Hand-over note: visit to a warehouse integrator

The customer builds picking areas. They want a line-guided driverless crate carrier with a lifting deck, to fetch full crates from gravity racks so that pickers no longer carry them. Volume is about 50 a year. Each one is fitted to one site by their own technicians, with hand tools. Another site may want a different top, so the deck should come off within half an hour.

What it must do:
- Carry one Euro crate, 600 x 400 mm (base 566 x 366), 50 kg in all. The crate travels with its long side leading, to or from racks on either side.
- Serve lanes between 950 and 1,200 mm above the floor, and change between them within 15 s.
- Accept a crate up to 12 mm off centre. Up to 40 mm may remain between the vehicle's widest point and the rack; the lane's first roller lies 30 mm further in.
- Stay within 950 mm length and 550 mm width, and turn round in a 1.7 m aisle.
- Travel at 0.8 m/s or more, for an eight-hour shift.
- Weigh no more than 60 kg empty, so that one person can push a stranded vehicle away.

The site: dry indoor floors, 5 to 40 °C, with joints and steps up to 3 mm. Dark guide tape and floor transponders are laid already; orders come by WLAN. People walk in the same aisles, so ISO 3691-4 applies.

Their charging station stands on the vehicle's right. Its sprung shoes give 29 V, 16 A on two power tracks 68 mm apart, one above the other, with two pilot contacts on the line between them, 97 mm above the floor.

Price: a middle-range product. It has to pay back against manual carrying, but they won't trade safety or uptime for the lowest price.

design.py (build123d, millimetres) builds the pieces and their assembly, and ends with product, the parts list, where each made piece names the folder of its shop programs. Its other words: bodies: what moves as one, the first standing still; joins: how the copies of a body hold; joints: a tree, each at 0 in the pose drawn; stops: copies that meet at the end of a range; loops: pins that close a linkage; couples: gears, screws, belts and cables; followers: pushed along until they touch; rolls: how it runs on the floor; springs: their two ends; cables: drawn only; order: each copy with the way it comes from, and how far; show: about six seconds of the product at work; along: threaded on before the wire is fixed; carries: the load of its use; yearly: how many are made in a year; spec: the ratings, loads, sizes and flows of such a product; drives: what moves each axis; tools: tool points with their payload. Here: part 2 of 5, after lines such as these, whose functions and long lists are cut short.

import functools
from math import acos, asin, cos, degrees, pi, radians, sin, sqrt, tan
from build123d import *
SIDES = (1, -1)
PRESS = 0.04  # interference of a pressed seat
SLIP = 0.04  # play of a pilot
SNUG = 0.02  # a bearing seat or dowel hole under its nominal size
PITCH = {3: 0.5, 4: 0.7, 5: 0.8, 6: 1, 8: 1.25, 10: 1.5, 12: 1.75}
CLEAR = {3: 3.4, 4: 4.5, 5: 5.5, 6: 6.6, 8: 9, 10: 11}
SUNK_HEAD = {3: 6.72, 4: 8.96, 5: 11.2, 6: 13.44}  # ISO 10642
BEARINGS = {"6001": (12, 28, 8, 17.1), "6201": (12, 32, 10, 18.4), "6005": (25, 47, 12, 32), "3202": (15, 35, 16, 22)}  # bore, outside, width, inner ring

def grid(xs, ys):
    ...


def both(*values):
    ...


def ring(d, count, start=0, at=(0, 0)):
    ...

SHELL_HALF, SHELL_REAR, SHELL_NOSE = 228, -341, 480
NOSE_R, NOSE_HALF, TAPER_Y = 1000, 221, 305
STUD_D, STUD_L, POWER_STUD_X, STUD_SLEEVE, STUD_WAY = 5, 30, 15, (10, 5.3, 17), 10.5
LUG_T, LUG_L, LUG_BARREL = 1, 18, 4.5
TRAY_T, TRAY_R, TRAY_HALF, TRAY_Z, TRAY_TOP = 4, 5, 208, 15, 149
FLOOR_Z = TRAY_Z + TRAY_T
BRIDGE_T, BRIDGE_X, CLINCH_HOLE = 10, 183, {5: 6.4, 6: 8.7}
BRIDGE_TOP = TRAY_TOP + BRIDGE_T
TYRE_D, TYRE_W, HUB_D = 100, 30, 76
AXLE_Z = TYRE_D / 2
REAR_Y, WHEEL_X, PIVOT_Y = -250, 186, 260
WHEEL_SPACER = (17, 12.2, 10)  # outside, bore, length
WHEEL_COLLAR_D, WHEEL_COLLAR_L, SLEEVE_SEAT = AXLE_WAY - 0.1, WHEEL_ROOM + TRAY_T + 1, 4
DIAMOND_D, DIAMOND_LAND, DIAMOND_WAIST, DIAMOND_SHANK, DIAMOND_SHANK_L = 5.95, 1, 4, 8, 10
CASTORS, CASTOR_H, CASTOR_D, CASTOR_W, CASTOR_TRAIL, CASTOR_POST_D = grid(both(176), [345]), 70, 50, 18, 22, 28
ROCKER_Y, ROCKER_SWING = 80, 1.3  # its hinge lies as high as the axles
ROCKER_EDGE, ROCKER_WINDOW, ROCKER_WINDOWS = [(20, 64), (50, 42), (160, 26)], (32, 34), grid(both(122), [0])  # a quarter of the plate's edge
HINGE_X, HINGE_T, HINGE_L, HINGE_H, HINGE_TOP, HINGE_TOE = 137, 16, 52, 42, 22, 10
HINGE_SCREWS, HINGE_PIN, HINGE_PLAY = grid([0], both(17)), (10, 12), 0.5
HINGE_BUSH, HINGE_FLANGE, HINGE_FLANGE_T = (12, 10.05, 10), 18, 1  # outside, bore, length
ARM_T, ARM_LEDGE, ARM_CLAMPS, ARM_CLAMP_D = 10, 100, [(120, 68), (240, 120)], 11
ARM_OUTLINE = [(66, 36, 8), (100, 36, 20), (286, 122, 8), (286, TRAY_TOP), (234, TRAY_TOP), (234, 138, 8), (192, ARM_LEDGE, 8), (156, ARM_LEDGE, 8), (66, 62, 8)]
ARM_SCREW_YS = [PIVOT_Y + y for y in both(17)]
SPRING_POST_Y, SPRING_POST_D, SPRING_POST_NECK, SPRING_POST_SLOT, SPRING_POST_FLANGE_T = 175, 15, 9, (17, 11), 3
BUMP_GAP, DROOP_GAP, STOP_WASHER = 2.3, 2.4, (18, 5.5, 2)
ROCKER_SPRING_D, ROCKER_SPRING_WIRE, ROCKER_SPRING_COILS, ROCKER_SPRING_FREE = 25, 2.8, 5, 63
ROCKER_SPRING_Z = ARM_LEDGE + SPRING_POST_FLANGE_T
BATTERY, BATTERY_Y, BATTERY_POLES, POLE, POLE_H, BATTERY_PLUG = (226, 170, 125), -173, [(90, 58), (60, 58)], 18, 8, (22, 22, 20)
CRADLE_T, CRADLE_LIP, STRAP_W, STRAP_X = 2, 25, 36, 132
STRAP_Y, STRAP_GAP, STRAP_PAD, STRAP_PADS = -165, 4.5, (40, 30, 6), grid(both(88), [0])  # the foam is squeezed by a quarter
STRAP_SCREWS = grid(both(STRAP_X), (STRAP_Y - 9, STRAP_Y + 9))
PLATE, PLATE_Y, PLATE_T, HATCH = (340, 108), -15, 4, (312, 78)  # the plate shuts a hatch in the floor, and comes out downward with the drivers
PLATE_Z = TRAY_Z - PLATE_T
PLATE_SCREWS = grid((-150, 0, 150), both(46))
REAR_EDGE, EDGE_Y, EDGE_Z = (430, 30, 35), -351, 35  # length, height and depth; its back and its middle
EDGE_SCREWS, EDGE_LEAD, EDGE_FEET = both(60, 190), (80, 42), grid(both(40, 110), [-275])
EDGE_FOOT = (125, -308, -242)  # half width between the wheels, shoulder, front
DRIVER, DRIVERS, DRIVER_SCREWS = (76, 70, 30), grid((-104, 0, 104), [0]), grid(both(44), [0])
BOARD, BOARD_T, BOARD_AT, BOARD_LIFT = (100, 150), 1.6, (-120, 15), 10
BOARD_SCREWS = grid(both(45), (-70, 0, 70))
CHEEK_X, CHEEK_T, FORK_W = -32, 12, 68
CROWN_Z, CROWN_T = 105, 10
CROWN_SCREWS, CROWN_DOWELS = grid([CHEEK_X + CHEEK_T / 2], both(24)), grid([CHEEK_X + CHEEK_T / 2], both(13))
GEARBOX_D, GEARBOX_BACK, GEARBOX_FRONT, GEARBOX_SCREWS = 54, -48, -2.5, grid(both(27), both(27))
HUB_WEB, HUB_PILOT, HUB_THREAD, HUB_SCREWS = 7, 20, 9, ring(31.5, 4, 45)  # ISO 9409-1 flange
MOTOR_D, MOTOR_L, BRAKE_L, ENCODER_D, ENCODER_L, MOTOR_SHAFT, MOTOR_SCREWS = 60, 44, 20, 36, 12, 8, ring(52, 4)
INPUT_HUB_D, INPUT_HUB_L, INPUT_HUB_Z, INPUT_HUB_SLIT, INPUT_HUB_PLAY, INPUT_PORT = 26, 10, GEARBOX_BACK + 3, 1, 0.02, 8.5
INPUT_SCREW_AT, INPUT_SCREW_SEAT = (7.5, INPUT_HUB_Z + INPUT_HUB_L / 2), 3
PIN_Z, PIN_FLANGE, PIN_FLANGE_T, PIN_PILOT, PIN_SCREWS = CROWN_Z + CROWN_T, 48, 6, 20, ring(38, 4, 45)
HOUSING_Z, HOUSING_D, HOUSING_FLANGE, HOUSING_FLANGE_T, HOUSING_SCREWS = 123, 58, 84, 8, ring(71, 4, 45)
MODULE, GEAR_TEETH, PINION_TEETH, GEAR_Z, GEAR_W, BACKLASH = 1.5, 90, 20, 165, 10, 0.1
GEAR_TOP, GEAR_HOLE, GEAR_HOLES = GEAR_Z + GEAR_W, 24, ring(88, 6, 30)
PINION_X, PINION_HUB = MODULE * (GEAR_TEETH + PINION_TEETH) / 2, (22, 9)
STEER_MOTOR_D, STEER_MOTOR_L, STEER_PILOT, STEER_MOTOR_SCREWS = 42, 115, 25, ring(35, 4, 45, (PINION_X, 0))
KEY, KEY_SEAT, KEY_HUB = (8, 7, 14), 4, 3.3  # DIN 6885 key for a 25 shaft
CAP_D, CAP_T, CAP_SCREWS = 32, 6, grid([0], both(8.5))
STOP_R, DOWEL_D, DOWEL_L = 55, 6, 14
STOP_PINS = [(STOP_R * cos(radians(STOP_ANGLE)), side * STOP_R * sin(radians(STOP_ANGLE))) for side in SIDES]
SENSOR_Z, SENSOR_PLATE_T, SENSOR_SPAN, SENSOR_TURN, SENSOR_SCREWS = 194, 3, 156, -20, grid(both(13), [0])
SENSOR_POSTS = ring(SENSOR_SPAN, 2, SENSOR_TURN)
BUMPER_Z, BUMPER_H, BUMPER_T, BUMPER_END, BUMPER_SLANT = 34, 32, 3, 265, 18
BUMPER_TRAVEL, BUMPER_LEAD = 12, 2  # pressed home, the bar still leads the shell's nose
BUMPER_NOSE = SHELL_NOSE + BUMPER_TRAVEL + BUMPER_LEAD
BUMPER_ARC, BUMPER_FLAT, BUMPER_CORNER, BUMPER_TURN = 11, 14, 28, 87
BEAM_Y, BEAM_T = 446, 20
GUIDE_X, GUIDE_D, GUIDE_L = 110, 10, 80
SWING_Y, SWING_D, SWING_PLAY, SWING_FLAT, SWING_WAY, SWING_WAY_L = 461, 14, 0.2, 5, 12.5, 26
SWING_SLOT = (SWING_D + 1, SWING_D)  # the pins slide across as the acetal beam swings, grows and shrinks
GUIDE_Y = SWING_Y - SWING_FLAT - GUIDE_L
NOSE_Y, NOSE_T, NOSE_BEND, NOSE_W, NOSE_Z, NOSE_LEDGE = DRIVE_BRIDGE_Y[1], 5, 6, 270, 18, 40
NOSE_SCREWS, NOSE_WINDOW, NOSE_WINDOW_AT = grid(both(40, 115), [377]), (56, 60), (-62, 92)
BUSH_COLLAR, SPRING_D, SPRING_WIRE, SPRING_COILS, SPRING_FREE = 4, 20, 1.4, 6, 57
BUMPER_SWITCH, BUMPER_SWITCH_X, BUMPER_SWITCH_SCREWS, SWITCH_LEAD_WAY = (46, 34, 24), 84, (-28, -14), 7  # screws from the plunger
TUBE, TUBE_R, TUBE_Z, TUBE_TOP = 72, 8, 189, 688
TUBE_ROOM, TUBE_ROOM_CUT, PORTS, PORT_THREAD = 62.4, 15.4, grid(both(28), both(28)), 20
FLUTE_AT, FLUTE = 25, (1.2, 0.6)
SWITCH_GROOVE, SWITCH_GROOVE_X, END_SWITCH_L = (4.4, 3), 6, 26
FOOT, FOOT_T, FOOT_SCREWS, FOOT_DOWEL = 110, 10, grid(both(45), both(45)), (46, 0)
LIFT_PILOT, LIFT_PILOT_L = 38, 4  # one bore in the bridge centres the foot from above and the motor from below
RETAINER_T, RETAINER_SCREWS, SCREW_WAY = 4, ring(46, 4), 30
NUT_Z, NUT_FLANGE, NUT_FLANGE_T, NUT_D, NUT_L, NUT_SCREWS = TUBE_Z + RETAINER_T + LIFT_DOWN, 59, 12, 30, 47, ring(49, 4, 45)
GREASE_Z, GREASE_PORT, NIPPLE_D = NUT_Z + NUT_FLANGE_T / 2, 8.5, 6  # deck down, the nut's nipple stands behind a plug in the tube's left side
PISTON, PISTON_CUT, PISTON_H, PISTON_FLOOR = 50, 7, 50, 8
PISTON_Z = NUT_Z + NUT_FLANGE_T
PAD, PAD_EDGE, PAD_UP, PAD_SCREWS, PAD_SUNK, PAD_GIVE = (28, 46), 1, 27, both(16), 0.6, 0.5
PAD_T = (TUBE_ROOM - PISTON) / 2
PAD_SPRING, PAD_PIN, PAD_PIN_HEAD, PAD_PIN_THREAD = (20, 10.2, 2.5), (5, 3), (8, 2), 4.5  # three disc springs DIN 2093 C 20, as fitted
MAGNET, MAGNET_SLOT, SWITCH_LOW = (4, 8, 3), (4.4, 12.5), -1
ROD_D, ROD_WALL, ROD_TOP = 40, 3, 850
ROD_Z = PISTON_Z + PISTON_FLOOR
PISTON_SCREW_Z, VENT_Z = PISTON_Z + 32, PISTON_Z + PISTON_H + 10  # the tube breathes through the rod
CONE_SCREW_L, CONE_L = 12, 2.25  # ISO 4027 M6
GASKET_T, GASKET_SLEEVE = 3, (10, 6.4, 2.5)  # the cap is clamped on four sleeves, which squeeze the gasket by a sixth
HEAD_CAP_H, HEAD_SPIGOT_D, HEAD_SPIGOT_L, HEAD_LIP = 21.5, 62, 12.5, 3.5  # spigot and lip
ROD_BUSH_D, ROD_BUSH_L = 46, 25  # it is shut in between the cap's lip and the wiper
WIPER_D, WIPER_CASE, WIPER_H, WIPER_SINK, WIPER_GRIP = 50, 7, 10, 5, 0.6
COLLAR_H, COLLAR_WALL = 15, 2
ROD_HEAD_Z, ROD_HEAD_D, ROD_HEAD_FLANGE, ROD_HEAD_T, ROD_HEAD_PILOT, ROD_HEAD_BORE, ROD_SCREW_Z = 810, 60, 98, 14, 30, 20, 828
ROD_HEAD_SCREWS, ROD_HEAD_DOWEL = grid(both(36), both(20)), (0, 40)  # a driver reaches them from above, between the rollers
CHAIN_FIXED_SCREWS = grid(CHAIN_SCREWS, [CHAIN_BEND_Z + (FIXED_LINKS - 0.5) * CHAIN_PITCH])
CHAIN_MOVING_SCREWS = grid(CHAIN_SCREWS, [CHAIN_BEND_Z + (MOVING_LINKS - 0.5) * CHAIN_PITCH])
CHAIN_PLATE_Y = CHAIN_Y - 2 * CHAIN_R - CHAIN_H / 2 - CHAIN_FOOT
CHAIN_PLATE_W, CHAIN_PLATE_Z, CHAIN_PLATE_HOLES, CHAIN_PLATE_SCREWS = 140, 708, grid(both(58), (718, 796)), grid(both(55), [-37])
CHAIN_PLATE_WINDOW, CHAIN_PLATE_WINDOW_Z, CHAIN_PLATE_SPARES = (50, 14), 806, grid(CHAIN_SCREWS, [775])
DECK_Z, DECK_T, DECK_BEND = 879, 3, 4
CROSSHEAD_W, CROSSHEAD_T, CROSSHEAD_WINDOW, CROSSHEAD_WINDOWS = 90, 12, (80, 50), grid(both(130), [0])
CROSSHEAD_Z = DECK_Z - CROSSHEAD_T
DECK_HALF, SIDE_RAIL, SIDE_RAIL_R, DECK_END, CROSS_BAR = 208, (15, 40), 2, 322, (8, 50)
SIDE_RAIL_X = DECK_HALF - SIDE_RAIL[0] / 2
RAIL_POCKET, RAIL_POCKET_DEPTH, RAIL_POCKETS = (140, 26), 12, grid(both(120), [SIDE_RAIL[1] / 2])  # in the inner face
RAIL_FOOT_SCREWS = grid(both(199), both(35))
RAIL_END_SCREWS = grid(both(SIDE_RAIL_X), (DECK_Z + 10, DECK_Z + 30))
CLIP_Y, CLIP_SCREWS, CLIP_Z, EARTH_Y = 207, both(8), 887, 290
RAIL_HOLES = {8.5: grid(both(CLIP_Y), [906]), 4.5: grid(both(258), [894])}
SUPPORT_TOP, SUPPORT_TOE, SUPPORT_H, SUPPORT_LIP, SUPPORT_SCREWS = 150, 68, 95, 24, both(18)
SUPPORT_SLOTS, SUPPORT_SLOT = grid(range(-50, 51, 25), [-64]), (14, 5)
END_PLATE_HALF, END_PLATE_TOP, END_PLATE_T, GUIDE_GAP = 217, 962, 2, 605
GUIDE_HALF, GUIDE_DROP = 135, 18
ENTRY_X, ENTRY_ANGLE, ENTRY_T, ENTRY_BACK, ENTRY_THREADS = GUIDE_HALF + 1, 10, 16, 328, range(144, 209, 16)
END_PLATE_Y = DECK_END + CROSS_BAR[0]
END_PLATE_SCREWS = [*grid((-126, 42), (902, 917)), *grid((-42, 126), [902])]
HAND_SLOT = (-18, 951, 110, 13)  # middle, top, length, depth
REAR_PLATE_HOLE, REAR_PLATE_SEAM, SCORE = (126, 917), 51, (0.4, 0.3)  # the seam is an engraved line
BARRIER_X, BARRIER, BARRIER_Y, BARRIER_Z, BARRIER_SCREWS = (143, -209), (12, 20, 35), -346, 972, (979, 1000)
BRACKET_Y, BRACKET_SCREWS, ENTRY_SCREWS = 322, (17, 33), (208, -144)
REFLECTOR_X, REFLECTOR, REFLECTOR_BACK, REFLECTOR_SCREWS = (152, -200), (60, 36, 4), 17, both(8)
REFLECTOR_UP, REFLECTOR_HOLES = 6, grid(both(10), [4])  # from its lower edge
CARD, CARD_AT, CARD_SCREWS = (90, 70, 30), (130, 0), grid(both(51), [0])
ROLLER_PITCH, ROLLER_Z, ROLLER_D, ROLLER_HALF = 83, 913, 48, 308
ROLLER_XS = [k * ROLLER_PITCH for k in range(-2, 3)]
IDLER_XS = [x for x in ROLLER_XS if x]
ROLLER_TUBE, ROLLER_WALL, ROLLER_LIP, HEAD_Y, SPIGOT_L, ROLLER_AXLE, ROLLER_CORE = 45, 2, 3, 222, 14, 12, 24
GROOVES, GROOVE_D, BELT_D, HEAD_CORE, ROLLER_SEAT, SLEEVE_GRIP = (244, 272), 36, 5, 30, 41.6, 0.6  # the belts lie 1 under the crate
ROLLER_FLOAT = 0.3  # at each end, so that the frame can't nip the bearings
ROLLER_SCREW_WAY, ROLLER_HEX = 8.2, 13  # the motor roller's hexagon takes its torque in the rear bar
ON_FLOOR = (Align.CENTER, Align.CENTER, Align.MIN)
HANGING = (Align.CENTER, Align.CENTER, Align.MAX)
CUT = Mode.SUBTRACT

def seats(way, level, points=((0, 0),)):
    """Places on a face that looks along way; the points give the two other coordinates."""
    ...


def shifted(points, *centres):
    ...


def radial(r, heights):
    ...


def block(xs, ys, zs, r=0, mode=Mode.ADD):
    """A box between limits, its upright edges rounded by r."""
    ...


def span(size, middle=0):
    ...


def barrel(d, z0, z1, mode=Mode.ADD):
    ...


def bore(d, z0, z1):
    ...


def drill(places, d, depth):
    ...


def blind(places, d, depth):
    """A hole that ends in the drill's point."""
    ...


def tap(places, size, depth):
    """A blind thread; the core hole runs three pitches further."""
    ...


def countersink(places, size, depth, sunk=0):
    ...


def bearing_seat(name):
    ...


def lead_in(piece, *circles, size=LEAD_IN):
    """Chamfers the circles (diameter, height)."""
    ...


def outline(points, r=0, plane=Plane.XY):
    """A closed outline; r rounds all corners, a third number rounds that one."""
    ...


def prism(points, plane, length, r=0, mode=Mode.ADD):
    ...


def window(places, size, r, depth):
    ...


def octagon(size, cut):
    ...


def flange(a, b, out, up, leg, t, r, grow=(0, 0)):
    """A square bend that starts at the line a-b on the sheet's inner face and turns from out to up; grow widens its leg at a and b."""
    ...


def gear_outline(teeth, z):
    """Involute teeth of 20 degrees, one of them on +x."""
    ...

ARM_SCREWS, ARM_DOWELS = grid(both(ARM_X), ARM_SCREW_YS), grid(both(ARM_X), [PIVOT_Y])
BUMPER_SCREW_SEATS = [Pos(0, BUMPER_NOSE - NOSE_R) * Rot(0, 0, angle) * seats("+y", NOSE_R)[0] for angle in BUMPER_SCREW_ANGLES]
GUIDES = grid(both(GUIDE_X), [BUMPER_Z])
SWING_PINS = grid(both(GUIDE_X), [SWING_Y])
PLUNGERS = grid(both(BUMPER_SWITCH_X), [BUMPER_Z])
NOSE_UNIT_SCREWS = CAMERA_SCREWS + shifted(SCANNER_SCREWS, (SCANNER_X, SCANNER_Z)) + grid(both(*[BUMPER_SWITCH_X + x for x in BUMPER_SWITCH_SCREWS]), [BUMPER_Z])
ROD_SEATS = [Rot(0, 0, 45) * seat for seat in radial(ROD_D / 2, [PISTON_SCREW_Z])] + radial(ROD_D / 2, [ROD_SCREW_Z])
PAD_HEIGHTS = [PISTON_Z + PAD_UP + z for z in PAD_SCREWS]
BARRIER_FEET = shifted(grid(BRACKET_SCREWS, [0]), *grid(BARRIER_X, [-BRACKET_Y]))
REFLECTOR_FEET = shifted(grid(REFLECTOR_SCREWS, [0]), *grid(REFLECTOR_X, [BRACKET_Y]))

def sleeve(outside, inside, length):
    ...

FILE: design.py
def make_wheel_spacer():
    return sleeve(*WHEEL_SPACER)


def chamfered_sleeve(outside, inside, length):
    with BuildPart() as piece:
        add(sleeve(outside, inside, length))
        lead_in(piece, *grid([outside], (0, length)))
    return piece.part


def make_block_sleeve():
    outside, inside, length = WHEEL_SPACER
    return chamfered_sleeve(outside + PRESS, inside, length + SLEEVE_SEAT)


def make_wheel_collar():
    """It reaches from the bearing's inner ring to the bolt's head, outside the tray's wall."""
    return chamfered_sleeve(WHEEL_COLLAR_D, WHEEL_SPACER[1], WHEEL_COLLAR_L)


def make_castor_post():
    length = TRAY_TOP - CASTOR_H
    with BuildPart() as post:
        barrel(CASTOR_POST_D, 0, length)
        tap(seats("+z", length) + seats("-z", 0), 10, 20)
        lead_in(post, (CASTOR_POST_D, 0), (CASTOR_POST_D, length))
    return post.part


def make_battery_cradle():
    t, x, y = CRADLE_T, BATTERY[0] / 2, BATTERY[1] / 2 + 0.5
    ear = span(STRAP_W, STRAP_Y - BATTERY_Y)
    with BuildPart() as cradle:
        block(both(x), both(y), (0, t))
        block(both(STRAP_X + 10), ear, (0, t), 4)
        for side, way in zip(SIDES, ("+y", "-y")):
            flange((-x, side * y, t), (x, side * y, t), way, "+z", CRADLE_LIP, t, t)
        drill(seats("+z", t, shifted(STRAP_SCREWS, (0, -BATTERY_Y))), CLEAR[4], t)
    return cradle.part


def make_battery_strap():
    t, x, h, y = CRADLE_T, BATTERY[0] / 2, BATTERY[2] + STRAP_GAP, STRAP_W / 2
    with BuildPart() as strap:
        block(both(x), both(y), (h, h + t))
        for side, way in zip(SIDES, ("+x", "-x")):
            flange((side * x, -y, h), (side * x, y, h), way, "-z", h - 3 * t, t, t)
            flange((side * (x + 2 * t), -y, 2 * t), (side * (x + 2 * t), y, 2 * t), "-z", way, STRAP_X + 10 - x - 3 * t, t, t)
        drill(seats("+z", t, shifted(STRAP_SCREWS, (0, -STRAP_Y))), CLEAR[4], t)
    return strap.part


def make_board_plate():
    with BuildPart() as plate:
        block(span(PLATE[0]), span(PLATE[1]), (0, PLATE_T), 5)
        countersink(seats("-z", 0, PLATE_SCREWS), 4, PLATE_T)
        drill(seats("+z", PLATE_T, shifted(DRIVER_SCREWS, *DRIVERS)), 3, PLATE_T)
    return plate.part


def make_edge_bracket():
    t, r = PLATE_T, TRAY_R
    end, rear = REAR_EDGE[0] / 2, EDGE_Y + t + r
    foot, shoulder, front = EDGE_FOOT
    half = [(end, rear, 0), (end, shoulder, 8), (foot, shoulder, 8), (foot, front, 5)]
    with BuildPart() as bracket:
        prism(half + [(-x, y, size) for x, y, size in half[::-1]], Plane.XY.offset(PLATE_Z), t)
        flange((-end, rear, TRAY_Z), (end, rear, TRAY_Z), "-y", "+z", EDGE_Z + REAR_EDGE[1] / 2 - TRAY_Z - r, t, r)
        countersink(seats("-z", PLATE_Z, EDGE_FEET), 4, t)
        drill(seats("+y", EDGE_Y + t, grid(EDGE_SCREWS, [EDGE_Z])), CLEAR[4], t)
        drill(seats("+y", EDGE_Y + t, [EDGE_LEAD]), SWITCH_LEAD_WAY, t)
    return bracket.part


def make_control_board():
    with BuildPart() as board:
        block(span(BOARD[0]), span(BOARD[1]), (0, BOARD_T))
        drill(seats("+z", BOARD_T, BOARD_SCREWS), 3.2, BOARD_T)
    return board.part


# Bumper


def bumper_plan(inset):
    """All that lies within the bumper bar's outer face, drawn in by inset."""
    bow, turn, corner = radians(BUMPER_ARC), radians(BUMPER_TURN), BUMPER_CORNER - inset
    a = Vector(0, BUMPER_NOSE - NOSE_R) + Vector(sin(bow), cos(bow)) * (NOSE_R - inset)
    b = a + Vector(cos(bow), -sin(bow)) * BUMPER_FLAT
    c = b + Vector(sin(turn) - sin(bow), cos(turn) - cos(bow)) * corner
    end = BUMPER_END - 10
    d = Vector(c.X + (c.Y - end) / tan(turn), end)
    with BuildSketch() as plan:
        with BuildLine():
            RadiusArc((-a.X, a.Y), a, NOSE_R - inset)
            for side in SIDES:
                Line((side * a.X, a.Y), (side * b.X, b.Y))
                RadiusArc((side * b.X, b.Y), (side * c.X, c.Y), side * corner)
                Line((side * c.X, c.Y), (side * d.X, d.Y))
            Line((-d.X, d.Y), d)
        make_face()
    return plan.sketch, d


def make_bumper_bar():
    half = BUMPER_H / 2
    outer, tail = bumper_plan(0)
    with BuildPart() as bar:
        extrude(outer, half, both=True)
        extrude(bumper_plan(BUMPER_T)[0], half, both=True, mode=CUT)
        for side in SIDES:
            leg = Vector(-side * cos(radians(BUMPER_TURN)), sin(radians(BUMPER_TURN)))
            face = Plane((side * tail.X, tail.Y), x_dir=leg, z_dir=leg.cross(Vector(0, 0, 1)))
            end = BUMPER_END - tail.Y
            prism([(-end, -half), (end, -half), (end + BUMPER_SLANT, half), (-end, half)], face.offset(-2 * BUMPER_T), 4 * BUMPER_T, mode=CUT)
        drill([seat * Pos(0, 0, 1) for seat in BUMPER_SCREW_SEATS], CLEAR[5], BUMPER_T + 2)
    return bar.part


def make_bumper_beam():
    with BuildPart() as beam:
        extrude(bumper_plan(BUMPER_T)[0], BEAM_T / 2, both=True)
        block(both(SHELL_NOSE), (0, BEAM_Y), both(BEAM_T), mode=CUT)
        window(seats("+z", BEAM_T / 2, SWING_PINS), SWING_SLOT, SWING_D / 2, BEAM_T)
        blind(seats("-y", BEAM_Y, grid(both(GUIDE_X), [0])), SWING_WAY, SWING_WAY_L)
        tap([seat * Pos(0, 0, -BUMPER_T) for seat in BUMPER_SCREW_SEATS], 5, 16)
    return beam.part


def make_bumper_pin():
    """The beam lies on its head; the guide's shoulder seats on its flat."""
    d, half = SWING_D - SWING_PLAY, BEAM_T / 2
    with BuildPart() as pin:
        barrel(SWING_D + 4, -half - 2, -half)
        barrel(d, -half, half)
        lead_in(pin, (d, half))
        block(both(d), (-d, -SWING_FLAT), span(GUIDE_D + 2), mode=CUT)
        drill(seats("-y", -SWING_FLAT), 8, d)
    return pin.part


def make_nose_bracket():
    t, r = NOSE_T, NOSE_BEND
    with BuildPart() as bracket:
        prism([(-NOSE_W / 2, NOSE_Z, 6), (NOSE_W / 2, NOSE_Z, 6), (NOSE_W / 2, TRAY_TOP - t - r), (-NOSE_W / 2, TRAY_TOP - t - r)], Plane.XZ.offset(-NOSE_Y), t)
        flange((-NOSE_W / 2, NOSE_Y - t, TRAY_TOP - t - r), (NOSE_W / 2, NOSE_Y - t, TRAY_TOP - t - r), "+z", "-y", NOSE_LEDGE - t - r, t, r)
        drill(seats("+z", TRAY_TOP, NOSE_SCREWS), CLEAR[5], t)
        drill(seats("+y", NOSE_Y, GUIDES), 16.3, t)
        drill(seats("+y", NOSE_Y, NOSE_UNIT_SCREWS), CLEAR[4], t)
        drill(seats("+y", NOSE_Y, PLUNGERS), SWITCH_LEAD_WAY, t)
        window(seats("+y", NOSE_Y, [NOSE_WINDOW_AT]), NOSE_WINDOW, 10, t)
    return bracket.part


def make_bumper_bush():
    """z = 0 is the collar's seat. M16 x 1.5 behind it; its nose guides the spring and stops the beam."""
    tail, nose = GUIDE_Y - NOSE_Y, BEAM_Y - BUMPER_TRAVEL - NOSE_Y
    with BuildPart() as bush:
        barrel(16, tail, 0)
        barrel(24, 0, BUSH_COLLAR)
        barrel(15, BUSH_COLLAR, nose)
        bore(GUIDE_D + 0.1, tail, nose)
        lead_in(bush, (16, tail), size=1)
        lead_in(bush, (15, nose), (GUIDE_D + 0.1, tail), (GUIDE_D + 0.1, nose))
    return bush.part


def make_bumper_spring():
    return sleeve(SPRING_D, SPRING_D - 2 * SPRING_WIRE, BEAM_Y - NOSE_Y - BUSH_COLLAR)


# Rocker


def make_rocker_plate():
    """About the steering axis."""
    top = functools.partial(seats, "+z", BRIDGE_T)
    here = lambda points: shifted(points, (0, -PIVOT_Y))
    half = ROCKER_EDGE + [(x, -y) for x, y in ROCKER_EDGE[::-1]]
    with BuildPart() as plate:
        prism(half + [(-x, -y) for x, y in half], Plane.XY, BRIDGE_T, 5)
        window(top(ROCKER_WINDOWS), ROCKER_WINDOW, 10, BRIDGE_T)
        bore(HOUSING_D, 0, BRIDGE_T)
        drill(top([(PINION_X, 0)]), STEER_PILOT, BRIDGE_T)
        lead_in(plate, (HOUSING_D, 0), (STEER_PILOT, 0))
        drill(top(HOUSING_SCREWS + here(ARM_SCREWS)), CLEAR[5], BRIDGE_T)
        drill(top(STEER_MOTOR_SCREWS), CLEAR[4], BRIDGE_T)
        drill(top(STOP_PINS), DOWEL_D - SNUG, BRIDGE_T)
        drill(top(here(ARM_DOWELS)), DOWEL_D + SNUG, BRIDGE_T)
        drill(top(SENSOR_POSTS), 4, BRIDGE_T)
    return plate.part


def make_rocker_arm():
    """It fits either side."""
    face = functools.partial(seats, "+x", ARM_T / 2)
    with BuildPart() as arm:
        prism(ARM_OUTLINE, Plane.YZ.offset(-ARM_T / 2), ARM_T)
        drill(face([(ROCKER_Y, AXLE_Z)]), HINGE_BUSH[0] - SNUG, ARM_T)
        drill(face(ARM_CLAMPS), ARM_CLAMP_D, ARM_T)
        tap(seats("+z", TRAY_TOP, grid([0], ARM_SCREW_YS)), 5, 12)
        blind(seats("+z", TRAY_TOP, [(0, PIVOT_Y)]), DOWEL_D - SNUG, DOWEL_L / 2 + 0.5)
        tap(seats("+z", ARM_LEDGE, [(0, SPRING_POST_Y)]), 5, 18)
    return arm.part


def make_hinge_block():
    half = [(HINGE_L / 2, 0, 0), (HINGE_L / 2, HINGE_TOE, 5), (HINGE_TOP / 2, HINGE_H, 10)]
    with BuildPart() as piece:
        prism(half + [(-y, z, r) for y, z, r in half[::-1]], Plane.YZ.offset(-HINGE_T / 2), HINGE_T)
        drill(seats("+x", HINGE_T / 2, [(0, AXLE_Z - FLOOR_Z)]), 8, HINGE_T)
        tap(seats("-z", 0, HINGE_SCREWS), 6, 14)
        blind(seats("-z", 0), DOWEL_D - SNUG, DOWEL_L - TRAY_T + 1)
    return piece.part


def make_spring_post():
    """z = 0 is its seat on the arm's ledge."""
    pilot, shoulder, top = ROCKER_SPRING_D - 2 * ROCKER_SPRING_WIRE - 0.4, TRAY_TOP - BUMP_GAP - ARM_LEDGE, BRIDGE_TOP + DROOP_GAP - ARM_LEDGE
    with BuildPart() as post:
        barrel(ROCKER_SPRING_D, 0, SPRING_POST_FLANGE_T)
        barrel(pilot, SPRING_POST_FLANGE_T, SPRING_POST_FLANGE_T + 5)
        barrel(SPRING_POST_D, SPRING_POST_FLANGE_T + 5, shoulder)
        barrel(SPRING_POST_NECK, shoulder, top)
        bore(CLEAR[5], 0, top)
        lead_in(post, (pilot, SPRING_POST_FLANGE_T + 5), (SPRING_POST_NECK, top))
    return post.part


def make_rocker_spring():
    return sleeve(ROCKER_SPRING_D, ROCKER_SPRING_D - 2 * ROCKER_SPRING_WIRE, TRAY_TOP - ROCKER_SPRING_Z)


# Drive and steering module


def make_fork_cheek():
    """About the wheel's axis; z = 0 is the gearbox's seat."""
    top = CROWN_Z - AXLE_Z
    with BuildPart() as cheek:
        prism([(-FORK_W / 2, -FORK_W / 2, 6), (FORK_W / 2, -FORK_W / 2, 6), (FORK_W / 2, top), (-FORK_W / 2, top)], Plane.XY, CHEEK_T)
        bore(GEARBOX_D, 0, CHEEK_T)
        lead_in(cheek, (GEARBOX_D, 0))
        drill(seats("+z", CHEEK_T, GEARBOX_SCREWS), 5, CHEEK_T)
        tap(seats("+y", top, [(y, CHEEK_T / 2) for _, y in CROWN_SCREWS]), 6, 13)
        blind(seats("+y", top, [(y, CHEEK_T / 2) for _, y in CROWN_DOWELS]), DOWEL_D - SNUG, 10)
    return cheek.part


def make_fork_crown():
    with BuildPart() as crown:
        block((CHEEK_X - 2, -CHEEK_X), span(FORK_W), (0, CROWN_T), 4)
        bore(PIN_PILOT, 0, CROWN_T)
        lead_in(crown, (PIN_PILOT, CROWN_T))
        drill(seats("+z", CROWN_T, PIN_SCREWS), CLEAR[5], CROWN_T)
        drill(seats("+z", CROWN_T, CROWN_SCREWS), CLEAR[6], CROWN_T)
        drill(seats("+z", CROWN_T, CROWN_DOWELS), DOWEL_D + SNUG, CROWN_T)
    return crown.part


def make_king_pin():
    journal, top = BEARINGS["6005"][0], GEAR_TOP - 0.5 - PIN_Z
    with BuildPart() as pin:
        barrel(PIN_PILOT - SLIP, -4, 0)
        barrel(PIN_FLANGE, 0, PIN_FLANGE_T)
        barrel(journal + 5, PIN_FLANGE_T, HOUSING_Z - PIN_Z)
        barrel(journal, HOUSING_Z - PIN_Z, top)
        lead_in(pin, (PIN_PILOT - SLIP, -4), (journal, top))
        drill(seats("+z", PIN_FLANGE_T, PIN_SCREWS), 5, PIN_FLANGE_T)
        tap(seats("+z", top, CAP_SCREWS), 4, 8)
        window([seat * Rot(0, 0, 90) for seat in seats("+x", journal / 2, [(0, GEAR_TOP - PIN_Z)])], (2 * KEY[2], KEY[0]), KEY[0] / 2, KEY_SEAT)
    return pin.part


def make_steering_housing():
    seat, width = bearing_seat("6005")
    top, shoulder = BRIDGE_TOP - HOUSING_Z, TRAY_TOP - HOUSING_Z
    with BuildPart() as housing:
        barrel(HOUSING_D - SLIP, 0, top)
        barrel(HOUSING_FLANGE, shoulder - HOUSING_FLANGE_T, shoulder)
        bore(round(seat) - 5, 0, top)
        bore(seat, 0, width)
        bore(seat, top - width, top)
        lead_in(housing, *grid((seat, HOUSING_D - SLIP), (0, top)))
        drill(seats("+z", shoulder, HOUSING_SCREWS), 5, HOUSING_FLANGE_T)
    return housing.part


def make_steering_spacer():
    journal, _, width, _ = BEARINGS["6005"]
    return sleeve(journal + 5, journal + 0.2, BRIDGE_TOP - HOUSING_Z - 2 * width)


def make_steering_gear():
    journal, foot = BEARINGS["6005"][0], BRIDGE_TOP - GEAR_Z
    with BuildPart() as gear:
        extrude(gear_outline(GEAR_TEETH, 0), GEAR_W, dir=(0, 0, 1))
        barrel(journal + 6, foot, foot + 1)
        barrel(journal + 17, foot + 1, 0)
        bore(journal, foot, GEAR_W)
        lead_in(gear, (journal, foot))
        block((0, journal / 2 + KEY_HUB), span(KEY[0]), (foot, GEAR_W), mode=CUT)
        drill(seats("+z", GEAR_W, [(-STOP_R, 0)]), DOWEL_D - SNUG, GEAR_W)
        drill(seats("+z", GEAR_W, GEAR_HOLES), GEAR_HOLE, GEAR_W)
    return gear.part


def make_steering_pinion():
    d, length = PINION_HUB
    with BuildPart() as pinion:
        extrude(gear_outline(PINION_TEETH, 0), GEAR_W, dir=(0, 0, 1))
        barrel(d, GEAR_W, GEAR_W + length)
        bore(MOTOR_SHAFT, 0, GEAR_W + length)
        lead_in(pinion, (MOTOR_SHAFT, 0), (d, GEAR_W + length))
        drill(seats("+x", d / 2, [(0, GEAR_W + length / 2)]), 4, d / 2)
    return pinion.part


def make_magnet_cap():
    with BuildPart() as cap:
        barrel(CAP_D, 0, CAP_T)
        bore(6.1, CAP_T - 2.5, CAP_T)
        lead_in(cap, (CAP_D, CAP_T))
        countersink(seats("+z", CAP_T, CAP_SCREWS), 4, CAP_T)
    return cap.part


def make_sensor_plate():
    end = SENSOR_SPAN / 2 + 8
    with BuildPart() as plate:
        prism([(end, -8), (end, 8), (0, 20), (-end, 8), (-end, -8), (0, -20)], Plane.XY, SENSOR_PLATE_T, 5)
        countersink(seats("+z", SENSOR_PLATE_T, ring(SENSOR_SPAN, 2)), 4, SENSOR_PLATE_T)
        countersink(seats("+z", SENSOR_PLATE_T, SENSOR_SCREWS), 3, SENSOR_PLATE_T)
    return plate.part


def make_drive_hub():
    half = TYRE_W / 2
    with BuildPart() as hub:
        barrel(HUB_D + 2 * PRESS, -half, half)
        bore(GEARBOX_D + 6, -half, HUB_WEB)
        bore(HUB_PILOT, HUB_WEB, half)
        lead_in(hub, *grid([HUB_D + 2 * PRESS], both(half)), (HUB_PILOT, HUB_WEB))
        drill(seats("+z", half, HUB_SCREWS), CLEAR[5], half - HUB_WEB)
    return hub.part


# Column


def make_column_foot():
    seat, width = bearing_seat("3202")
    top = TUBE_Z - BRIDGE_TOP
    with BuildPart() as foot:
        block(span(FOOT), span(FOOT), (0, FOOT_T), TUBE_R)
        block(span(TUBE), span(TUBE), (FOOT_T, top), TUBE_R)
        barrel(LIFT_PILOT - SLIP, -LIFT_PILOT_L, 0)
        bore(SCREW_WAY, -LIFT_PILOT_L, top)
        bore(seat, top - width, top)
        lead_in(foot, (seat, top), (LIFT_PILOT - SLIP, -LIFT_PILOT_L))
        drill(seats("-z", 0, PORTS), CLEAR[6], top)
        drill(seats("-z", 0, PORTS), 11, 7)
        drill(seats("-z", 0, FOOT_SCREWS), CLEAR[8], FOOT_T)
        drill(seats("-z", 0, [FOOT_DOWEL]), DOWEL_D + SNUG, FOOT_T)
        tap(seats("+z", top, RETAINER_SCREWS), 4, 10)
    return foot.part


def make_bearing_retainer():
    """It also centres the tube on the foot, and is the lift's lower stop."""
    with BuildPart() as retainer:
        prism(octagon(TUBE_ROOM - 0.6, TUBE_ROOM_CUT), Plane.XY, RETAINER_T, 3)
        bore(SCREW_WAY, 0, RETAINER_T)
        countersink(seats("+z", RETAINER_T, RETAINER_SCREWS), 4, RETAINER_T, 0.2)
    return retainer.part


def tube_section():
    """The extrusion: eight-sided inside, with four screw ports, two switch grooves and a flute beside each corner."""
    with BuildSketch() as section:
        RectangleRounded(TUBE, TUBE, TUBE_R)
        add(outline(octagon(TUBE_ROOM, TUBE_ROOM_CUT), 2), mode=CUT)
        with Locations(*PORTS):
            Circle((6 - PITCH[6]) / 2, mode=CUT)
        with PolarLocations(TUBE / 2, 4), Locations(*grid([0], both(FLUTE_AT))):
            Rectangle(2 * FLUTE[1], FLUTE[0], mode=CUT)
        with Locations(*grid(both(SWITCH_GROOVE_X), [TUBE / 2])):
            RectangleRounded(SWITCH_GROOVE[0], 2 * SWITCH_GROOVE[1], 0.5, mode=CUT)
    return section.sketch


def make_column_tube():
    length, wall = TUBE_TOP - TUBE_Z, (TUBE - TUBE_ROOM) / 2
    with BuildPart() as tube:
        extrude(tube_section(), length)
        drill(seats("+z", length, PORTS) + seats("-z", 0, PORTS), 6, PORT_THREAD)
        drill(seats("-y", -TUBE / 2, shifted(CHAIN_FIXED_SCREWS, (0, -TUBE_Z))), 4, wall)
        drill(seats("-x", -TUBE / 2, [(0, GREASE_Z - TUBE_Z)]), GREASE_PORT, wall)
    return tube.part

def make_piston():
    with BuildPart() as piston:
        prism(octagon(PISTON, PISTON_CUT), Plane.XY, PISTON_H)
        bore(NUT_D + 0.2, 0, PISTON_FLOOR)
        bore(ROD_D + SLIP, PISTON_FLOOR, PISTON_H)
        lead_in(piston, (ROD_D + SLIP, PISTON_H), (NUT_D + 0.2, 0))
        tap(seats("-z", 0, NUT_SCREWS), 4, 10)
        drill(radial(PISTON / 2, [z - PISTON_Z for z in PAD_HEIGHTS]), 4, 6)
        drill([Rot(0, 0, 45) * seat for seat in radial((PISTON - PISTON_CUT) / sqrt(2), [PISTON_SCREW_Z - PISTON_Z])], 6, 11)
    return piston.part


def pad_blank(t):
    with BuildPart() as pad:
        block(span(PAD[0]), span(PAD[1]), (0, t), 3)
        chamfer(pad.faces().sort_by(Axis.Z)[-1].edges(), PAD_EDGE)
    return pad.part


def make_slide_pad():
    """The magnet lies in the slot of the front one."""
    with BuildPart() as pad:
        add(pad_blank(PAD_T))
        countersink(seats("+z", PAD_T, grid([0], PAD_SCREWS)), 4, PAD_T, PAD_SUNK)
        window(seats("+z", PAD_T), MAGNET_SLOT, 2, PAD_T)
    return pad.part


def make_sprung_pad():
    """It slides on the shoulders of two screws, whose heads keep it until the tube is on. The springs lie in its back."""
    t, web = PAD_T - PAD_GIVE, PAD_PIN[1] - 2 * PAD_GIVE
    with BuildPart() as pad:
        add(pad_blank(t))
        bore(PAD_SPRING[0] + 0.5, 0, PAD_SPRING[2] - PAD_GIVE)
        drill(seats("+z", t, grid([0], PAD_SCREWS)), PAD_PIN[0] + 0.2, t)
        drill(seats("+z", t, grid([0], PAD_SCREWS)), PAD_PIN_HEAD[0] + 1, t - web)
    return pad.part


def make_lift_rod():
    length = ROD_TOP - ROD_Z
    with BuildPart() as rod:
        barrel(ROD_D, 0, length)
        bore(ROD_D - 2 * ROD_WALL, 0, length)
        countersink([Pos(0, 0, -ROD_Z) * seat for seat in ROD_SEATS], 3, ROD_WALL + 1)
        drill(seats("+x", ROD_D / 2, [(0, VENT_Z - ROD_Z)]), CLEAR[4], ROD_WALL + 1)
    return rod.part


def make_screw_guide():
    """It steadies the screw's tip in the rod, and is the lift's upper stop."""
    d = ROD_D - 2 * ROD_WALL - 1
    with BuildPart() as guide:
        barrel(d, 0, 10)
        bore(CLEAR[6], 0, 10)
        lead_in(guide, (d, 10), size=1)
    return guide.part


def make_head_gasket():
    with BuildPart() as gasket:
        block(span(TUBE + 1), span(TUBE + 1), (0, GASKET_T), TUBE_R)
        bore(HEAD_SPIGOT_D + 0.4, 0, GASKET_T)
        drill(seats("+z", GASKET_T, PORTS), GASKET_SLEEVE[0] + 0.4, GASKET_T)
    return gasket.part


def make_head_cap():
    with BuildPart() as cap:
        block(span(TUBE), span(TUBE), (0, HEAD_CAP_H), TUBE_R)
        barrel(HEAD_SPIGOT_D, -HEAD_SPIGOT_L, 0)
        bore(ROD_D + 2, -HEAD_SPIGOT_L, HEAD_CAP_H)
        bore(ROD_BUSH_D, HEAD_LIP - HEAD_SPIGOT_L, HEAD_CAP_H)
        bore(WIPER_D, HEAD_CAP_H - WIPER_SINK, HEAD_CAP_H)
        lead_in(cap, (WIPER_D, HEAD_CAP_H))
        drill(seats("+z", HEAD_CAP_H, PORTS), CLEAR[6], HEAD_CAP_H)
        drill(seats("+z", HEAD_CAP_H, PORTS), 11, 6)
    return cap.part


def make_rod_bush():
    """The press closes its bore by 0.1."""
    seat, way = ROD_BUSH_D + 2 * PRESS, ROD_D + 0.2
    with BuildPart() as bush:
        add(sleeve(seat, way, ROD_BUSH_L))
        lead_in(bush, (seat, 0), (way, 0), (way, ROD_BUSH_L))
    return bush.part


def make_column_collar():
    inside = TUBE + 0.6
    with BuildPart() as collar:
        block(span(inside + 2 * COLLAR_WALL), span(inside + 2 * COLLAR_WALL), (0, COLLAR_H), TUBE_R)
        block(span(inside), span(inside), (0, COLLAR_H), TUBE_R, CUT)
    return collar.part


def make_rod_head():
    top = CROSSHEAD_Z - ROD_HEAD_Z
    with BuildPart() as head:
        barrel(ROD_HEAD_D, 0, top)
        barrel(ROD_HEAD_FLANGE, top - ROD_HEAD_T, top)
        barrel(ROD_HEAD_PILOT - 0.3, top, top + 4)
        bore(ROD_D + SLIP, 0, ROD_TOP - ROD_HEAD_Z)
        bore(ROD_HEAD_BORE, 0, top + 4)
        lead_in(head, (ROD_D + SLIP, 0), (ROD_HEAD_D, 0), (ROD_HEAD_PILOT - 0.3, top + 4))
        drill(seats("+z", top, ROD_HEAD_SCREWS), 8, ROD_HEAD_T)
        drill(seats("+z", top, [ROD_HEAD_DOWEL]), DOWEL_D - SNUG, ROD_HEAD_T)
        drill(radial(ROD_HEAD_D / 2, [ROD_SCREW_Z - ROD_HEAD_Z]), 6, 11)
    return head.part


# Deck


def make_crosshead():
    t, half = CROSSHEAD_T, DECK_HALF - DECK_T
    with BuildPart() as head:
        block(both(half), span(CROSSHEAD_W), (0, t))
        bore(ROD_HEAD_PILOT, 0, t)
        window(seats("+z", t, CROSSHEAD_WINDOWS), CROSSHEAD_WINDOW, 12, t)
        drill(seats("+z", t, ROD_HEAD_SCREWS), CLEAR[8], t)
        drill(seats("+z", t, [ROD_HEAD_DOWEL]), DOWEL_D + SNUG, t)
        drill(seats("+z", t, RAIL_FOOT_SCREWS), CLEAR[6], t)
        drill(seats("+z", t, CHAIN_PLATE_SCREWS), 5, t)
        drill(seats("+z", t, shifted(CARD_SCREWS, CARD_AT)), 4, t)
        for way, x in zip(("+x", "-x"), both(half)):
            tap(seats(way, x, grid(SUPPORT_SCREWS, [t / 2])), 4, 11)
    return head.part


def make_deck_support():
    """z = 0 is its outer face, y = 0 the edge under the side rail."""
    t, r = DECK_T, DECK_BEND
    slope = Vector(SUPPORT_TOE - SUPPORT_TOP, -SUPPORT_H).normalized()
    inset = (t + r) / -slope.Y
    top, toe = Vector(SUPPORT_TOP - inset, 0), Vector(SUPPORT_TOE - inset, -SUPPORT_H)
    with BuildPart() as support:
        prism([(-top.X, 0), (-toe.X, toe.Y), (toe.X, toe.Y), (top.X, 0)], Plane.XY.offset(-t), t)
        for side in SIDES:
            a, b = top + slope * 2, toe - slope * 6
            flange((side * a.X, a.Y, -t), (side * b.X, b.Y, -t), (-side * slope.Y, slope.X, 0), "-z", SUPPORT_LIP - t - r, t, r)
        window(seats("+z", 0, SUPPORT_SLOTS), SUPPORT_SLOT, SUPPORT_SLOT[1] / 2, t)
        countersink(seats("+z", 0, grid(SUPPORT_SCREWS, [-CROSSHEAD_T / 2])), 4, t)
    return support.part


def make_side_rail():
    w, h = SIDE_RAIL
    with BuildPart() as rail:
        block(span(w), both(DECK_END), (0, h))
        fillet(rail.edges().filter_by(Axis.Y), SIDE_RAIL_R)
        window(seats("-x", -w / 2, RAIL_POCKETS), RAIL_POCKET, 8, RAIL_POCKET_DEPTH)
        tap(seats("-z", 0, [(x - SIDE_RAIL_X, y) for x, y in RAIL_FOOT_SCREWS if x > 0]), 6, 16)
        for way, y in zip(("+y", "-y"), both(DECK_END)):
            tap(seats(way, y, [(0, z - DECK_Z) for x, z in RAIL_END_SCREWS if x > 0]), 5, 15)
        drill(seats("+x", w / 2, grid(both(EARTH_Y), [CLIP_Z - DECK_Z])), 6, w)
        drill(seats("+x", w / 2, shifted(grid(CLIP_SCREWS, [CLIP_Z - DECK_Z]), *grid(both(CLIP_Y), [0]))), CLEAR[3], w)
        for d, points in RAIL_HOLES.items():
            drill(seats("+x", w / 2, shifted(points, (0, -DECK_Z))), d, w)
    return rail.part


def cross_bar(roller_xs):
    """y = 0 is its inner face; seen from behind."""
    t, h = CROSS_BAR
    face = lambda points: seats("-y", -t, shifted(points, (0, -DECK_Z)))
    with BuildPart() as bar:
        block(both(DECK_HALF), (-t, 0), (0, h))
        drill(face(grid(roller_xs, [ROLLER_Z])), ROLLER_SCREW_WAY, t)
        drill(face(END_PLATE_SCREWS), 4, t)
        countersink(face(RAIL_END_SCREWS), 5, t, 0.2)
    return bar.part


def make_rear_bar():
    with BuildPart() as bar:
        add(cross_bar(IDLER_XS))
        with BuildSketch(Plane.XZ) as socket, Locations((0, ROLLER_Z - DECK_Z)):
            RegularPolygon((ROLLER_HEX + 0.1) / 2, 6, major_radius=False, rotation=30)
        extrude(socket.sketch, CROSS_BAR[0], mode=CUT)
    return bar.part


def make_front_bar():
    return cross_bar(ROLLER_XS)


def entry_face(x):
    return GUIDE_GAP / 2 + (x - ENTRY_X) * tan(radians(ENTRY_ANGLE))


def make_entry_guide():
    """It fits all four corners: turned over, it is its own mirror image."""
    x0, x1 = ENTRY_X, END_PLATE_HALF
    with BuildPart() as guide:
        prism([(x0, entry_face(x0), 1), (x1, entry_face(x1), 3), (x1, ENTRY_BACK), (x0, ENTRY_BACK)], Plane.XY.offset(-ENTRY_T / 2), ENTRY_T)
        drill(seats("+z", ENTRY_T / 2, grid(ENTRY_THREADS, [BRACKET_Y])), 3, ENTRY_T)
    return guide.part


def end_plate(middle_hole, feet, slot=None, spare=None, seam=None):
    """y = 0 is its inner face. The turned-down lip guides the crate's bottom rim; the top flange stands back behind the entry guides."""
    t, x, top = END_PLATE_T, END_PLATE_HALF, END_PLATE_TOP - DECK_Z
    lip = END_PLATE_Y - GUIDE_GAP / 2 - 2 * t
    face = lambda points: seats("-y", -t, shifted(points, (0, -DECK_Z)))
    with BuildPart() as plate:
        prism([(-x, 0, 5), (x, 0, 5), (x, top - 2 * t), (-x, top - 2 * t)], Plane.XZ, t)
        flange((-x, 0, top - 2 * t), (x, 0, top - 2 * t), "+z", "+y", lip - t, t, t)
        for side in SIDES:
            prism([(side * at, END_PLATE_Y - entry_face(at) - 0.5) for at in (ENTRY_X, x)] + [(side * x, lip + 2 * t)], Plane.XY.offset(top - t), t, mode=CUT)
        flange((-GUIDE_HALF, lip, top - t), (GUIDE_HALF, lip, top - t), "+y", "-z", GUIDE_DROP - 2 * t, t, t)
        drill(face(grid(IDLER_XS, [ROLLER_Z])), CLEAR[8], t)
        drill(face([(0, ROLLER_Z)]), middle_hole, t)
        drill(face(END_PLATE_SCREWS), CLEAR[4], t)
        drill(seats("+z", top, grid(feet, [END_PLATE_Y - BRACKET_Y])), CLEAR[3], t)
        if spare:
            drill(face([spare]), CLEAR[3], t)
        if seam:
            block(span(SCORE[0], seam), (-t, SCORE[1] - t), (1, top - 2 * t - 1), mode=CUT)
        if slot:
            middle, z, length, depth = slot
            with BuildSketch(Plane.XZ):
                with BuildLine():
                    ends = [(middle + side * length / 2, z - DECK_Z) for side in SIDES]
                    Line(*ends)
                    SagittaArc(*ends, depth)
                make_face()
                fillet(vertices(), 1.5)
            extrude(amount=t, dir=(0, -1, 0), mode=CUT)
    return plate.part


def make_rear_plate():
    return end_plate(ROLLER_AXLE + 0.5, [*[x for x, _ in BARRIER_FEET], *ENTRY_SCREWS], HAND_SLOT, REAR_PLATE_HOLE, REAR_PLATE_SEAM)


def make_front_plate():
    return end_plate(CLEAR[8], [-x for x in (*[x for x, _ in REFLECTOR_FEET], *ENTRY_SCREWS)])


def make_barrier_bracket():
    """The light barrier lies against x = 0; the foot stands on z = 0."""
    t, y, top = DECK_T, BARRIER_Y + BRACKET_Y, BARRIER_Z + BARRIER[2] - END_PLATE_TOP
    with BuildPart() as bracket:
        flange((t, -9, 2 * t), (t, 9, 2 * t), "-z", "+x", BRACKET_SCREWS[1] + 7 - 2 * t, t, t)
        prism([(9, 2 * t), (9, 16, 3), (y + 11, 28, 3), (y + 11, top, 3), (y - 9, top, 3), (y - 9, 9, 3), (-9, 9, 2), (-9, 2 * t)], Plane.YZ, t)
        drill(seats("+z", t, grid(BRACKET_SCREWS, [0])), CLEAR[3], t)
        drill(seats("+x", t, [(y, z - END_PLATE_TOP) for z in BARRIER_SCREWS]), CLEAR[3], t)
    return bracket.part


def make_reflector_bracket():
    t, x, back, top = END_PLATE_T, REFLECTOR[0] / 2, REFLECTOR_BACK, REFLECTOR[1] + REFLECTOR_UP
    with BuildPart() as bracket:
        flange((-x, back, 2 * t), (x, back, 2 * t), "-z", "-y", back + 7 - t, t, t)
        prism([(-x, 2 * t), (x, 2 * t), (x, top, 3), (-x, top, 3)], Plane.XZ.offset(-back - t), t)
        drill(seats("+z", t, grid(REFLECTOR_SCREWS, [0])), CLEAR[3], t)
        drill(seats("-y", back, shifted(REFLECTOR_HOLES, (0, REFLECTOR_UP))), CLEAR[3], t)
    return bracket.part


def make_chain_plate():
    """z = 0 is its seat on the crosshead."""
    t, r, x, foot = DECK_T, DECK_BEND, CHAIN_PLATE_W / 2, CHAIN_PLATE_Z - DECK_Z
    face = lambda points: seats("-y", CHAIN_PLATE_Y - t, shifted(points, (0, -DECK_Z)))
    with BuildPart() as plate:
        prism([(-x, foot, 8), (x, foot, 8), (x, -r), (-x, -r)], Plane.XZ.offset(-CHAIN_PLATE_Y), t)
        flange((-x, CHAIN_PLATE_Y, -r), (x, CHAIN_PLATE_Y, -r), "+z", "+y", CHAIN_PLATE_SCREWS[0][1] + 8 - CHAIN_PLATE_Y - r, t, r)
        drill(face(CHAIN_PLATE_HOLES), CLEAR[5], t)
        countersink(face(CHAIN_MOVING_SCREWS), 4, t)
        drill(face(CHAIN_PLATE_SPARES), CLEAR[4], t)
        window(face([(0, CHAIN_PLATE_WINDOW_Z)]), CHAIN_PLATE_WINDOW, 3, t)
        drill(seats("+z", t, CHAIN_PLATE_SCREWS), CLEAR[5], t)
    return plate.part


def make_roller_tube():
    length = HEAD_Y + ROLLER_HALF - ROLLER_LIP
    with BuildPart() as tube:
        add(sleeve(ROLLER_TUBE, ROLLER_TUBE - 2 * ROLLER_WALL, length))
        drill(seats("+z", length) + seats("-z", 0), ROLLER_SEAT, SPIGOT_L + 1)
    return tube.part


def make_roller_sleeve():
    return sleeve(ROLLER_D, ROLLER_TUBE - SLEEVE_GRIP, HEAD_Y + ROLLER_HALF - ROLLER_LIP)


def belt_grooves(start):
    with Locations(*[(0, 0, y - start) for y in GROOVES]):
        Torus((GROOVE_D + BELT_D) / 2, BELT_D / 2, mode=CUT)
    for y in GROOVES:
        revolve(outline([((GROOVE_D + BELT_D) / 2, z) for z in span(BELT_D, y - start)] + [(ROLLER_D, z) for z in span(BELT_D, y - start)[::-1]], plane=Plane.XZ), Axis.Z, mode=CUT)


def roller_plug(d, length, grooved):
    """z = 0 is the shoulder that meets the tube."""
    seat, width = bearing_seat("6001")
    spigot = ROLLER_SEAT + 2 * PRESS
    with BuildPart() as plug:
        barrel(spigot, -SPIGOT_L, 0)
        barrel(d, 0, length)
        bore(ROLLER_CORE, -SPIGOT_L, length)
        bore(seat, length - width, length)
        lead_in(plug, (spigot, -SPIGOT_L), (seat, length), (d, length))
        if grooved:
            bore(HEAD_CORE, -SPIGOT_L, length - 2 * width)
            belt_grooves(HEAD_Y)
    return plug.part


def make_belt_head():
    return roller_plug(ROLLER_D, ROLLER_HALF - HEAD_Y, True)


def make_roller_end():
    return roller_plug(ROLLER_TUBE, ROLLER_LIP, False)


def make_roller_axle():
    """Bright bar, h9: the bearings slide on, and retaining compound keeps them from creeping on the aluminium."""
    with BuildPart() as axle:
        barrel(ROLLER_AXLE - SNUG, *both(DECK_END))
        tap(seats("+z", DECK_END) + seats("-z", -DECK_END), 8, 15)
    return axle.part


def make_roller_spacer():
    return sleeve(16, ROLLER_AXLE + 0.2, DECK_END - ROLLER_HALF - ROLLER_FLOAT)


# Standard parts

CAP_HEAD = {3: 5.5, 4: 7, 5: 8.5, 6: 10, 8: 13, 10: 16, 12: 18}
BUTTON_HEAD = {3: 5.7, 4: 7.6, 5: 9.5, 6: 10.5, 8: 14}
KEY_SIZE = {3: 2, 4: 2.5, 5: 3, 6: 4, 8: 5, 10: 8, 12: 10}
NUTS = {3: (5.5, 2.4), 4: (7, 3.2), 5: (8, 4.7), 6: (10, 5.2), 12: (18, 6), 16: (24, 8)}  # across flats, height
LOCK_NUT_H = {3: 4, 4: 5, 5: 6.2, 6: 7}  # ISO 10511


def hexagon(flats, z0, z1, mode=Mode.ADD, turn=0):
    with BuildSketch(Plane.XY.offset(z0)) as section:
        RegularPolygon(flats / 2, 6, major_radius=False, rotation=turn)
    extrude(section.sketch, z1 - z0, mode=mode)


@functools.cache
def screw(name):
    norm, size = name.split(" M")
    d, length = map(int, size.split("x"))
    with BuildPart() as piece:
        barrel(d, -length, 0)
        top = {"ISO4762": d, "ISO7380": 0.55 * d}.get(norm, 0)
        if norm == "ISO4762":
            barrel(CAP_HEAD[d], 0, top)
        elif norm == "ISO7380":
            r = BUTTON_HEAD[d] / 2
            with BuildSketch(Plane.XZ):
                with BuildLine():
                    Polyline((0.4 * d, top), (0, top), (0, 0), (r, 0), (r, 0.08 * d))
                    RadiusArc((0.4 * d, top), (r, 0.08 * d), r * 1.2)
                make_face()
            revolve(axis=Axis.Z)
        elif norm == "ISO10642":
            Cone(0, SUNK_HEAD[d] / 2, SUNK_HEAD[d] / 2, align=HANGING)
        hexagon(KEY_SIZE[d], top - 0.35 * d, top, CUT)
    return piece.part


@functools.cache
def nut(d):
    with BuildPart() as piece:
        flats, height = NUTS[d]
        hexagon(flats, 0, height)
        if d in LOCK_NUT_H:
            barrel(flats - 0.4, height, LOCK_NUT_H[d])
        bore(d, 0, 2 * height)
    return piece.part


@functools.cache
def spacer(d, length, stud):
    """A hexagon spacer with a stud below and a thread above."""
    with BuildPart() as piece:
        hexagon(NUTS[d][0], 0, length)
        barrel(d, -stud, 0)
        bore(d, length - spacer_thread(d, length), length)
    return piece.part


def spacer_thread(d, length):
    return min(2 * d + 1, length - 2)


@functools.cache
def bearing_ring(name, outer):
    inside, outside, width, shoulder = BEARINGS[name]
    with BuildPart() as race:
        add(sleeve(outside, shoulder + 0.4, width) if outer else sleeve(shoulder, inside, width))
        lead_in(race, *grid([outside if outer else inside], (0, width)), size=0.3)
    return race.part


@functools.cache
def rod(d, length):
    with BuildPart() as piece:
        barrel(d, 0, length)
    return piece.part


def clinch_nut(d):
    outside, height = {5: (8.7, 2), 6: (11, 4)}[d]
    with BuildPart() as piece:
        barrel(outside, 0, height)
        barrel(CLINCH_HOLE[d], -0.9, 0)
        bore(d, -0.9, height)
    return piece.part


def make_diamond_pin():
    """z = 0 is the shoulder between head and shank; the lands lie on x."""
    x, land, waist = DIAMOND_D / 2, DIAMOND_LAND / 2, DIAMOND_WAIST / 2
    with BuildPart() as pin:
        barrel(DIAMOND_D, -TRAY_T, 0)
        lead_in(pin, (DIAMOND_D, -TRAY_T))
        prism([(x, -land), (x, land), (0, waist), (-x, land), (-x, -land), (0, -waist)], Plane.XY.offset(-TRAY_T), TRAY_T, mode=Mode.INTERSECT)
        barrel(DIAMOND_SHANK, 0, DIAMOND_SHANK_L)
        lead_in(pin, (DIAMOND_SHANK, DIAMOND_SHANK_L))
    return pin.part


def make_cable_lug():
    with BuildPart() as lug:
        barrel(STUD_SLEEVE[0], 0, LUG_T)
        block(span(LUG_BARREL), (0, LUG_L / 2 + 1), (0, LUG_T))
        with Locations(*seats("+y", LUG_L / 2, [(0, LUG_BARREL / 2)])):
            Cylinder(LUG_BARREL / 2, LUG_L / 2, align=ON_FLOOR)
        bore(STUD_SLEEVE[1], 0, LUG_T)
    return lug.part


def shoulder_screw(d, length):
    """ISO 7379 with an M8 thread."""
    with BuildPart() as piece:
        barrel(16, 0, 7)
        barrel(d, -length, 0)
        barrel(8, -length - 13, -length)
        hexagon(5, 3, 7, CUT)
    return piece.part


def make_pad_pin():
    """z = 0 is its shoulder's seat."""
    (d, length), (head, height) = PAD_PIN, PAD_PIN_HEAD
    with BuildPart() as piece:
        barrel(4, -PAD_PIN_THREAD, 0)
        barrel(d, 0, length)
        barrel(head, length, length + height)
        hexagon(KEY_SIZE[4], length, length + height, CUT)
    return piece.part


def make_hinge_bush():
    with BuildPart() as bush:
        add(sleeve(*HINGE_BUSH))
        add(sleeve(HINGE_FLANGE, HINGE_BUSH[1], HINGE_FLANGE_T))
        lead_in(bush, (HINGE_BUSH[0], HINGE_BUSH[2]))
    return bush.part


def make_magnet():
    with BuildPart() as magnet:
        Box(*MAGNET, align=ON_FLOOR)
    return magnet.part


def make_cone_screw():
    """z = 0 is where its cone begins."""
    with BuildPart() as piece:
        barrel(6, 0, CONE_SCREW_L - CONE_L)
        Cone(3 - CONE_L, 3, CONE_L, align=HANGING)
        hexagon(3, CONE_SCREW_L - CONE_L - 3.5, CONE_SCREW_L - CONE_L, CUT)
    return piece.part


def make_key():
    with BuildPart() as key:
        with BuildSketch():
            SlotOverall(KEY[2], KEY[0], rotation=90)
        extrude(amount=KEY[1])
    return key.part


# Bought units


def make_tyre():
    with BuildPart() as tyre:
        barrel(TYRE_D, *span(TYRE_W))
        fillet(tyre.edges().filter_by(GeomType.CIRCLE), 3)
        bore(HUB_D, *span(TYRE_W))
    return tyre.part


def make_castor_head():
    with BuildPart() as head:
        barrel(38, CASTOR_H - 8, CASTOR_H)
        barrel(10, CASTOR_H, CASTOR_H + 15)
        bore(14.1, CASTOR_H - 8, CASTOR_H - 2)
    return head.part


def make_castor_fork():
    """With the wheel's axle."""
    r, gap, roof = CASTOR_D / 2, CASTOR_W / 2 + 1, CASTOR_H - 13
    with BuildPart() as fork:
        barrel(38, roof, CASTOR_H - 8)
        barrel(14, CASTOR_H - 8, CASTOR_H - 2.1)
        for x in (gap, -gap - 2.5):
            prism([(-14, roof), (14, roof), (8 - CASTOR_TRAIL, r - 8, 5), (-12 - CASTOR_TRAIL, r - 8, 5)], Plane.YZ.offset(x), 2.5)
        with Locations(*seats("+x", 0, [(-CASTOR_TRAIL, r)])):
            Cylinder(3, 2 * gap + 8)
    return fork.part


def make_castor_wheel():
    with BuildPart() as wheel:
        barrel(CASTOR_D, *span(CASTOR_W))
        fillet(wheel.edges().filter_by(GeomType.CIRCLE), 3)
        barrel(14, *span(CASTOR_W + 1.8))
        bore(6.1, *span(CASTOR_W + 2))
    return wheel.part


def make_gearbox_case():
    with BuildPart() as case:
        block(span(FORK_W), span(FORK_W), (GEARBOX_BACK, CHEEK_X), 6)
        barrel(GEARBOX_D - SLIP, CHEEK_X, GEARBOX_FRONT)
        bore(36.1, -16, GEARBOX_FRONT)
        bore(16.1, GEARBOX_BACK, -16)
        bore(30, GEARBOX_BACK, GEARBOX_BACK + 2.5)
        bore(INPUT_HUB_D + 2, GEARBOX_BACK, INPUT_HUB_Z + INPUT_HUB_L + 0.5)
        drill(seats("+x", FORK_W / 2, [INPUT_SCREW_AT]), INPUT_PORT, FORK_W / 2)
        drill(seats("+z", CHEEK_X, GEARBOX_SCREWS), CLEAR[5], CHEEK_X - GEARBOX_BACK)
        drill(seats("-z", GEARBOX_BACK, MOTOR_SCREWS), 3, 9)
    return case.part


def make_gearbox_output():
    with BuildPart() as output:
        barrel(36, -15.9, HUB_WEB)
        barrel(42, GEARBOX_FRONT + 0.1, HUB_WEB)
        barrel(HUB_PILOT - SLIP, HUB_WEB, HUB_WEB + 4)
        drill(seats("+z", HUB_WEB, HUB_SCREWS), 5, HUB_THREAD)
    return output.part
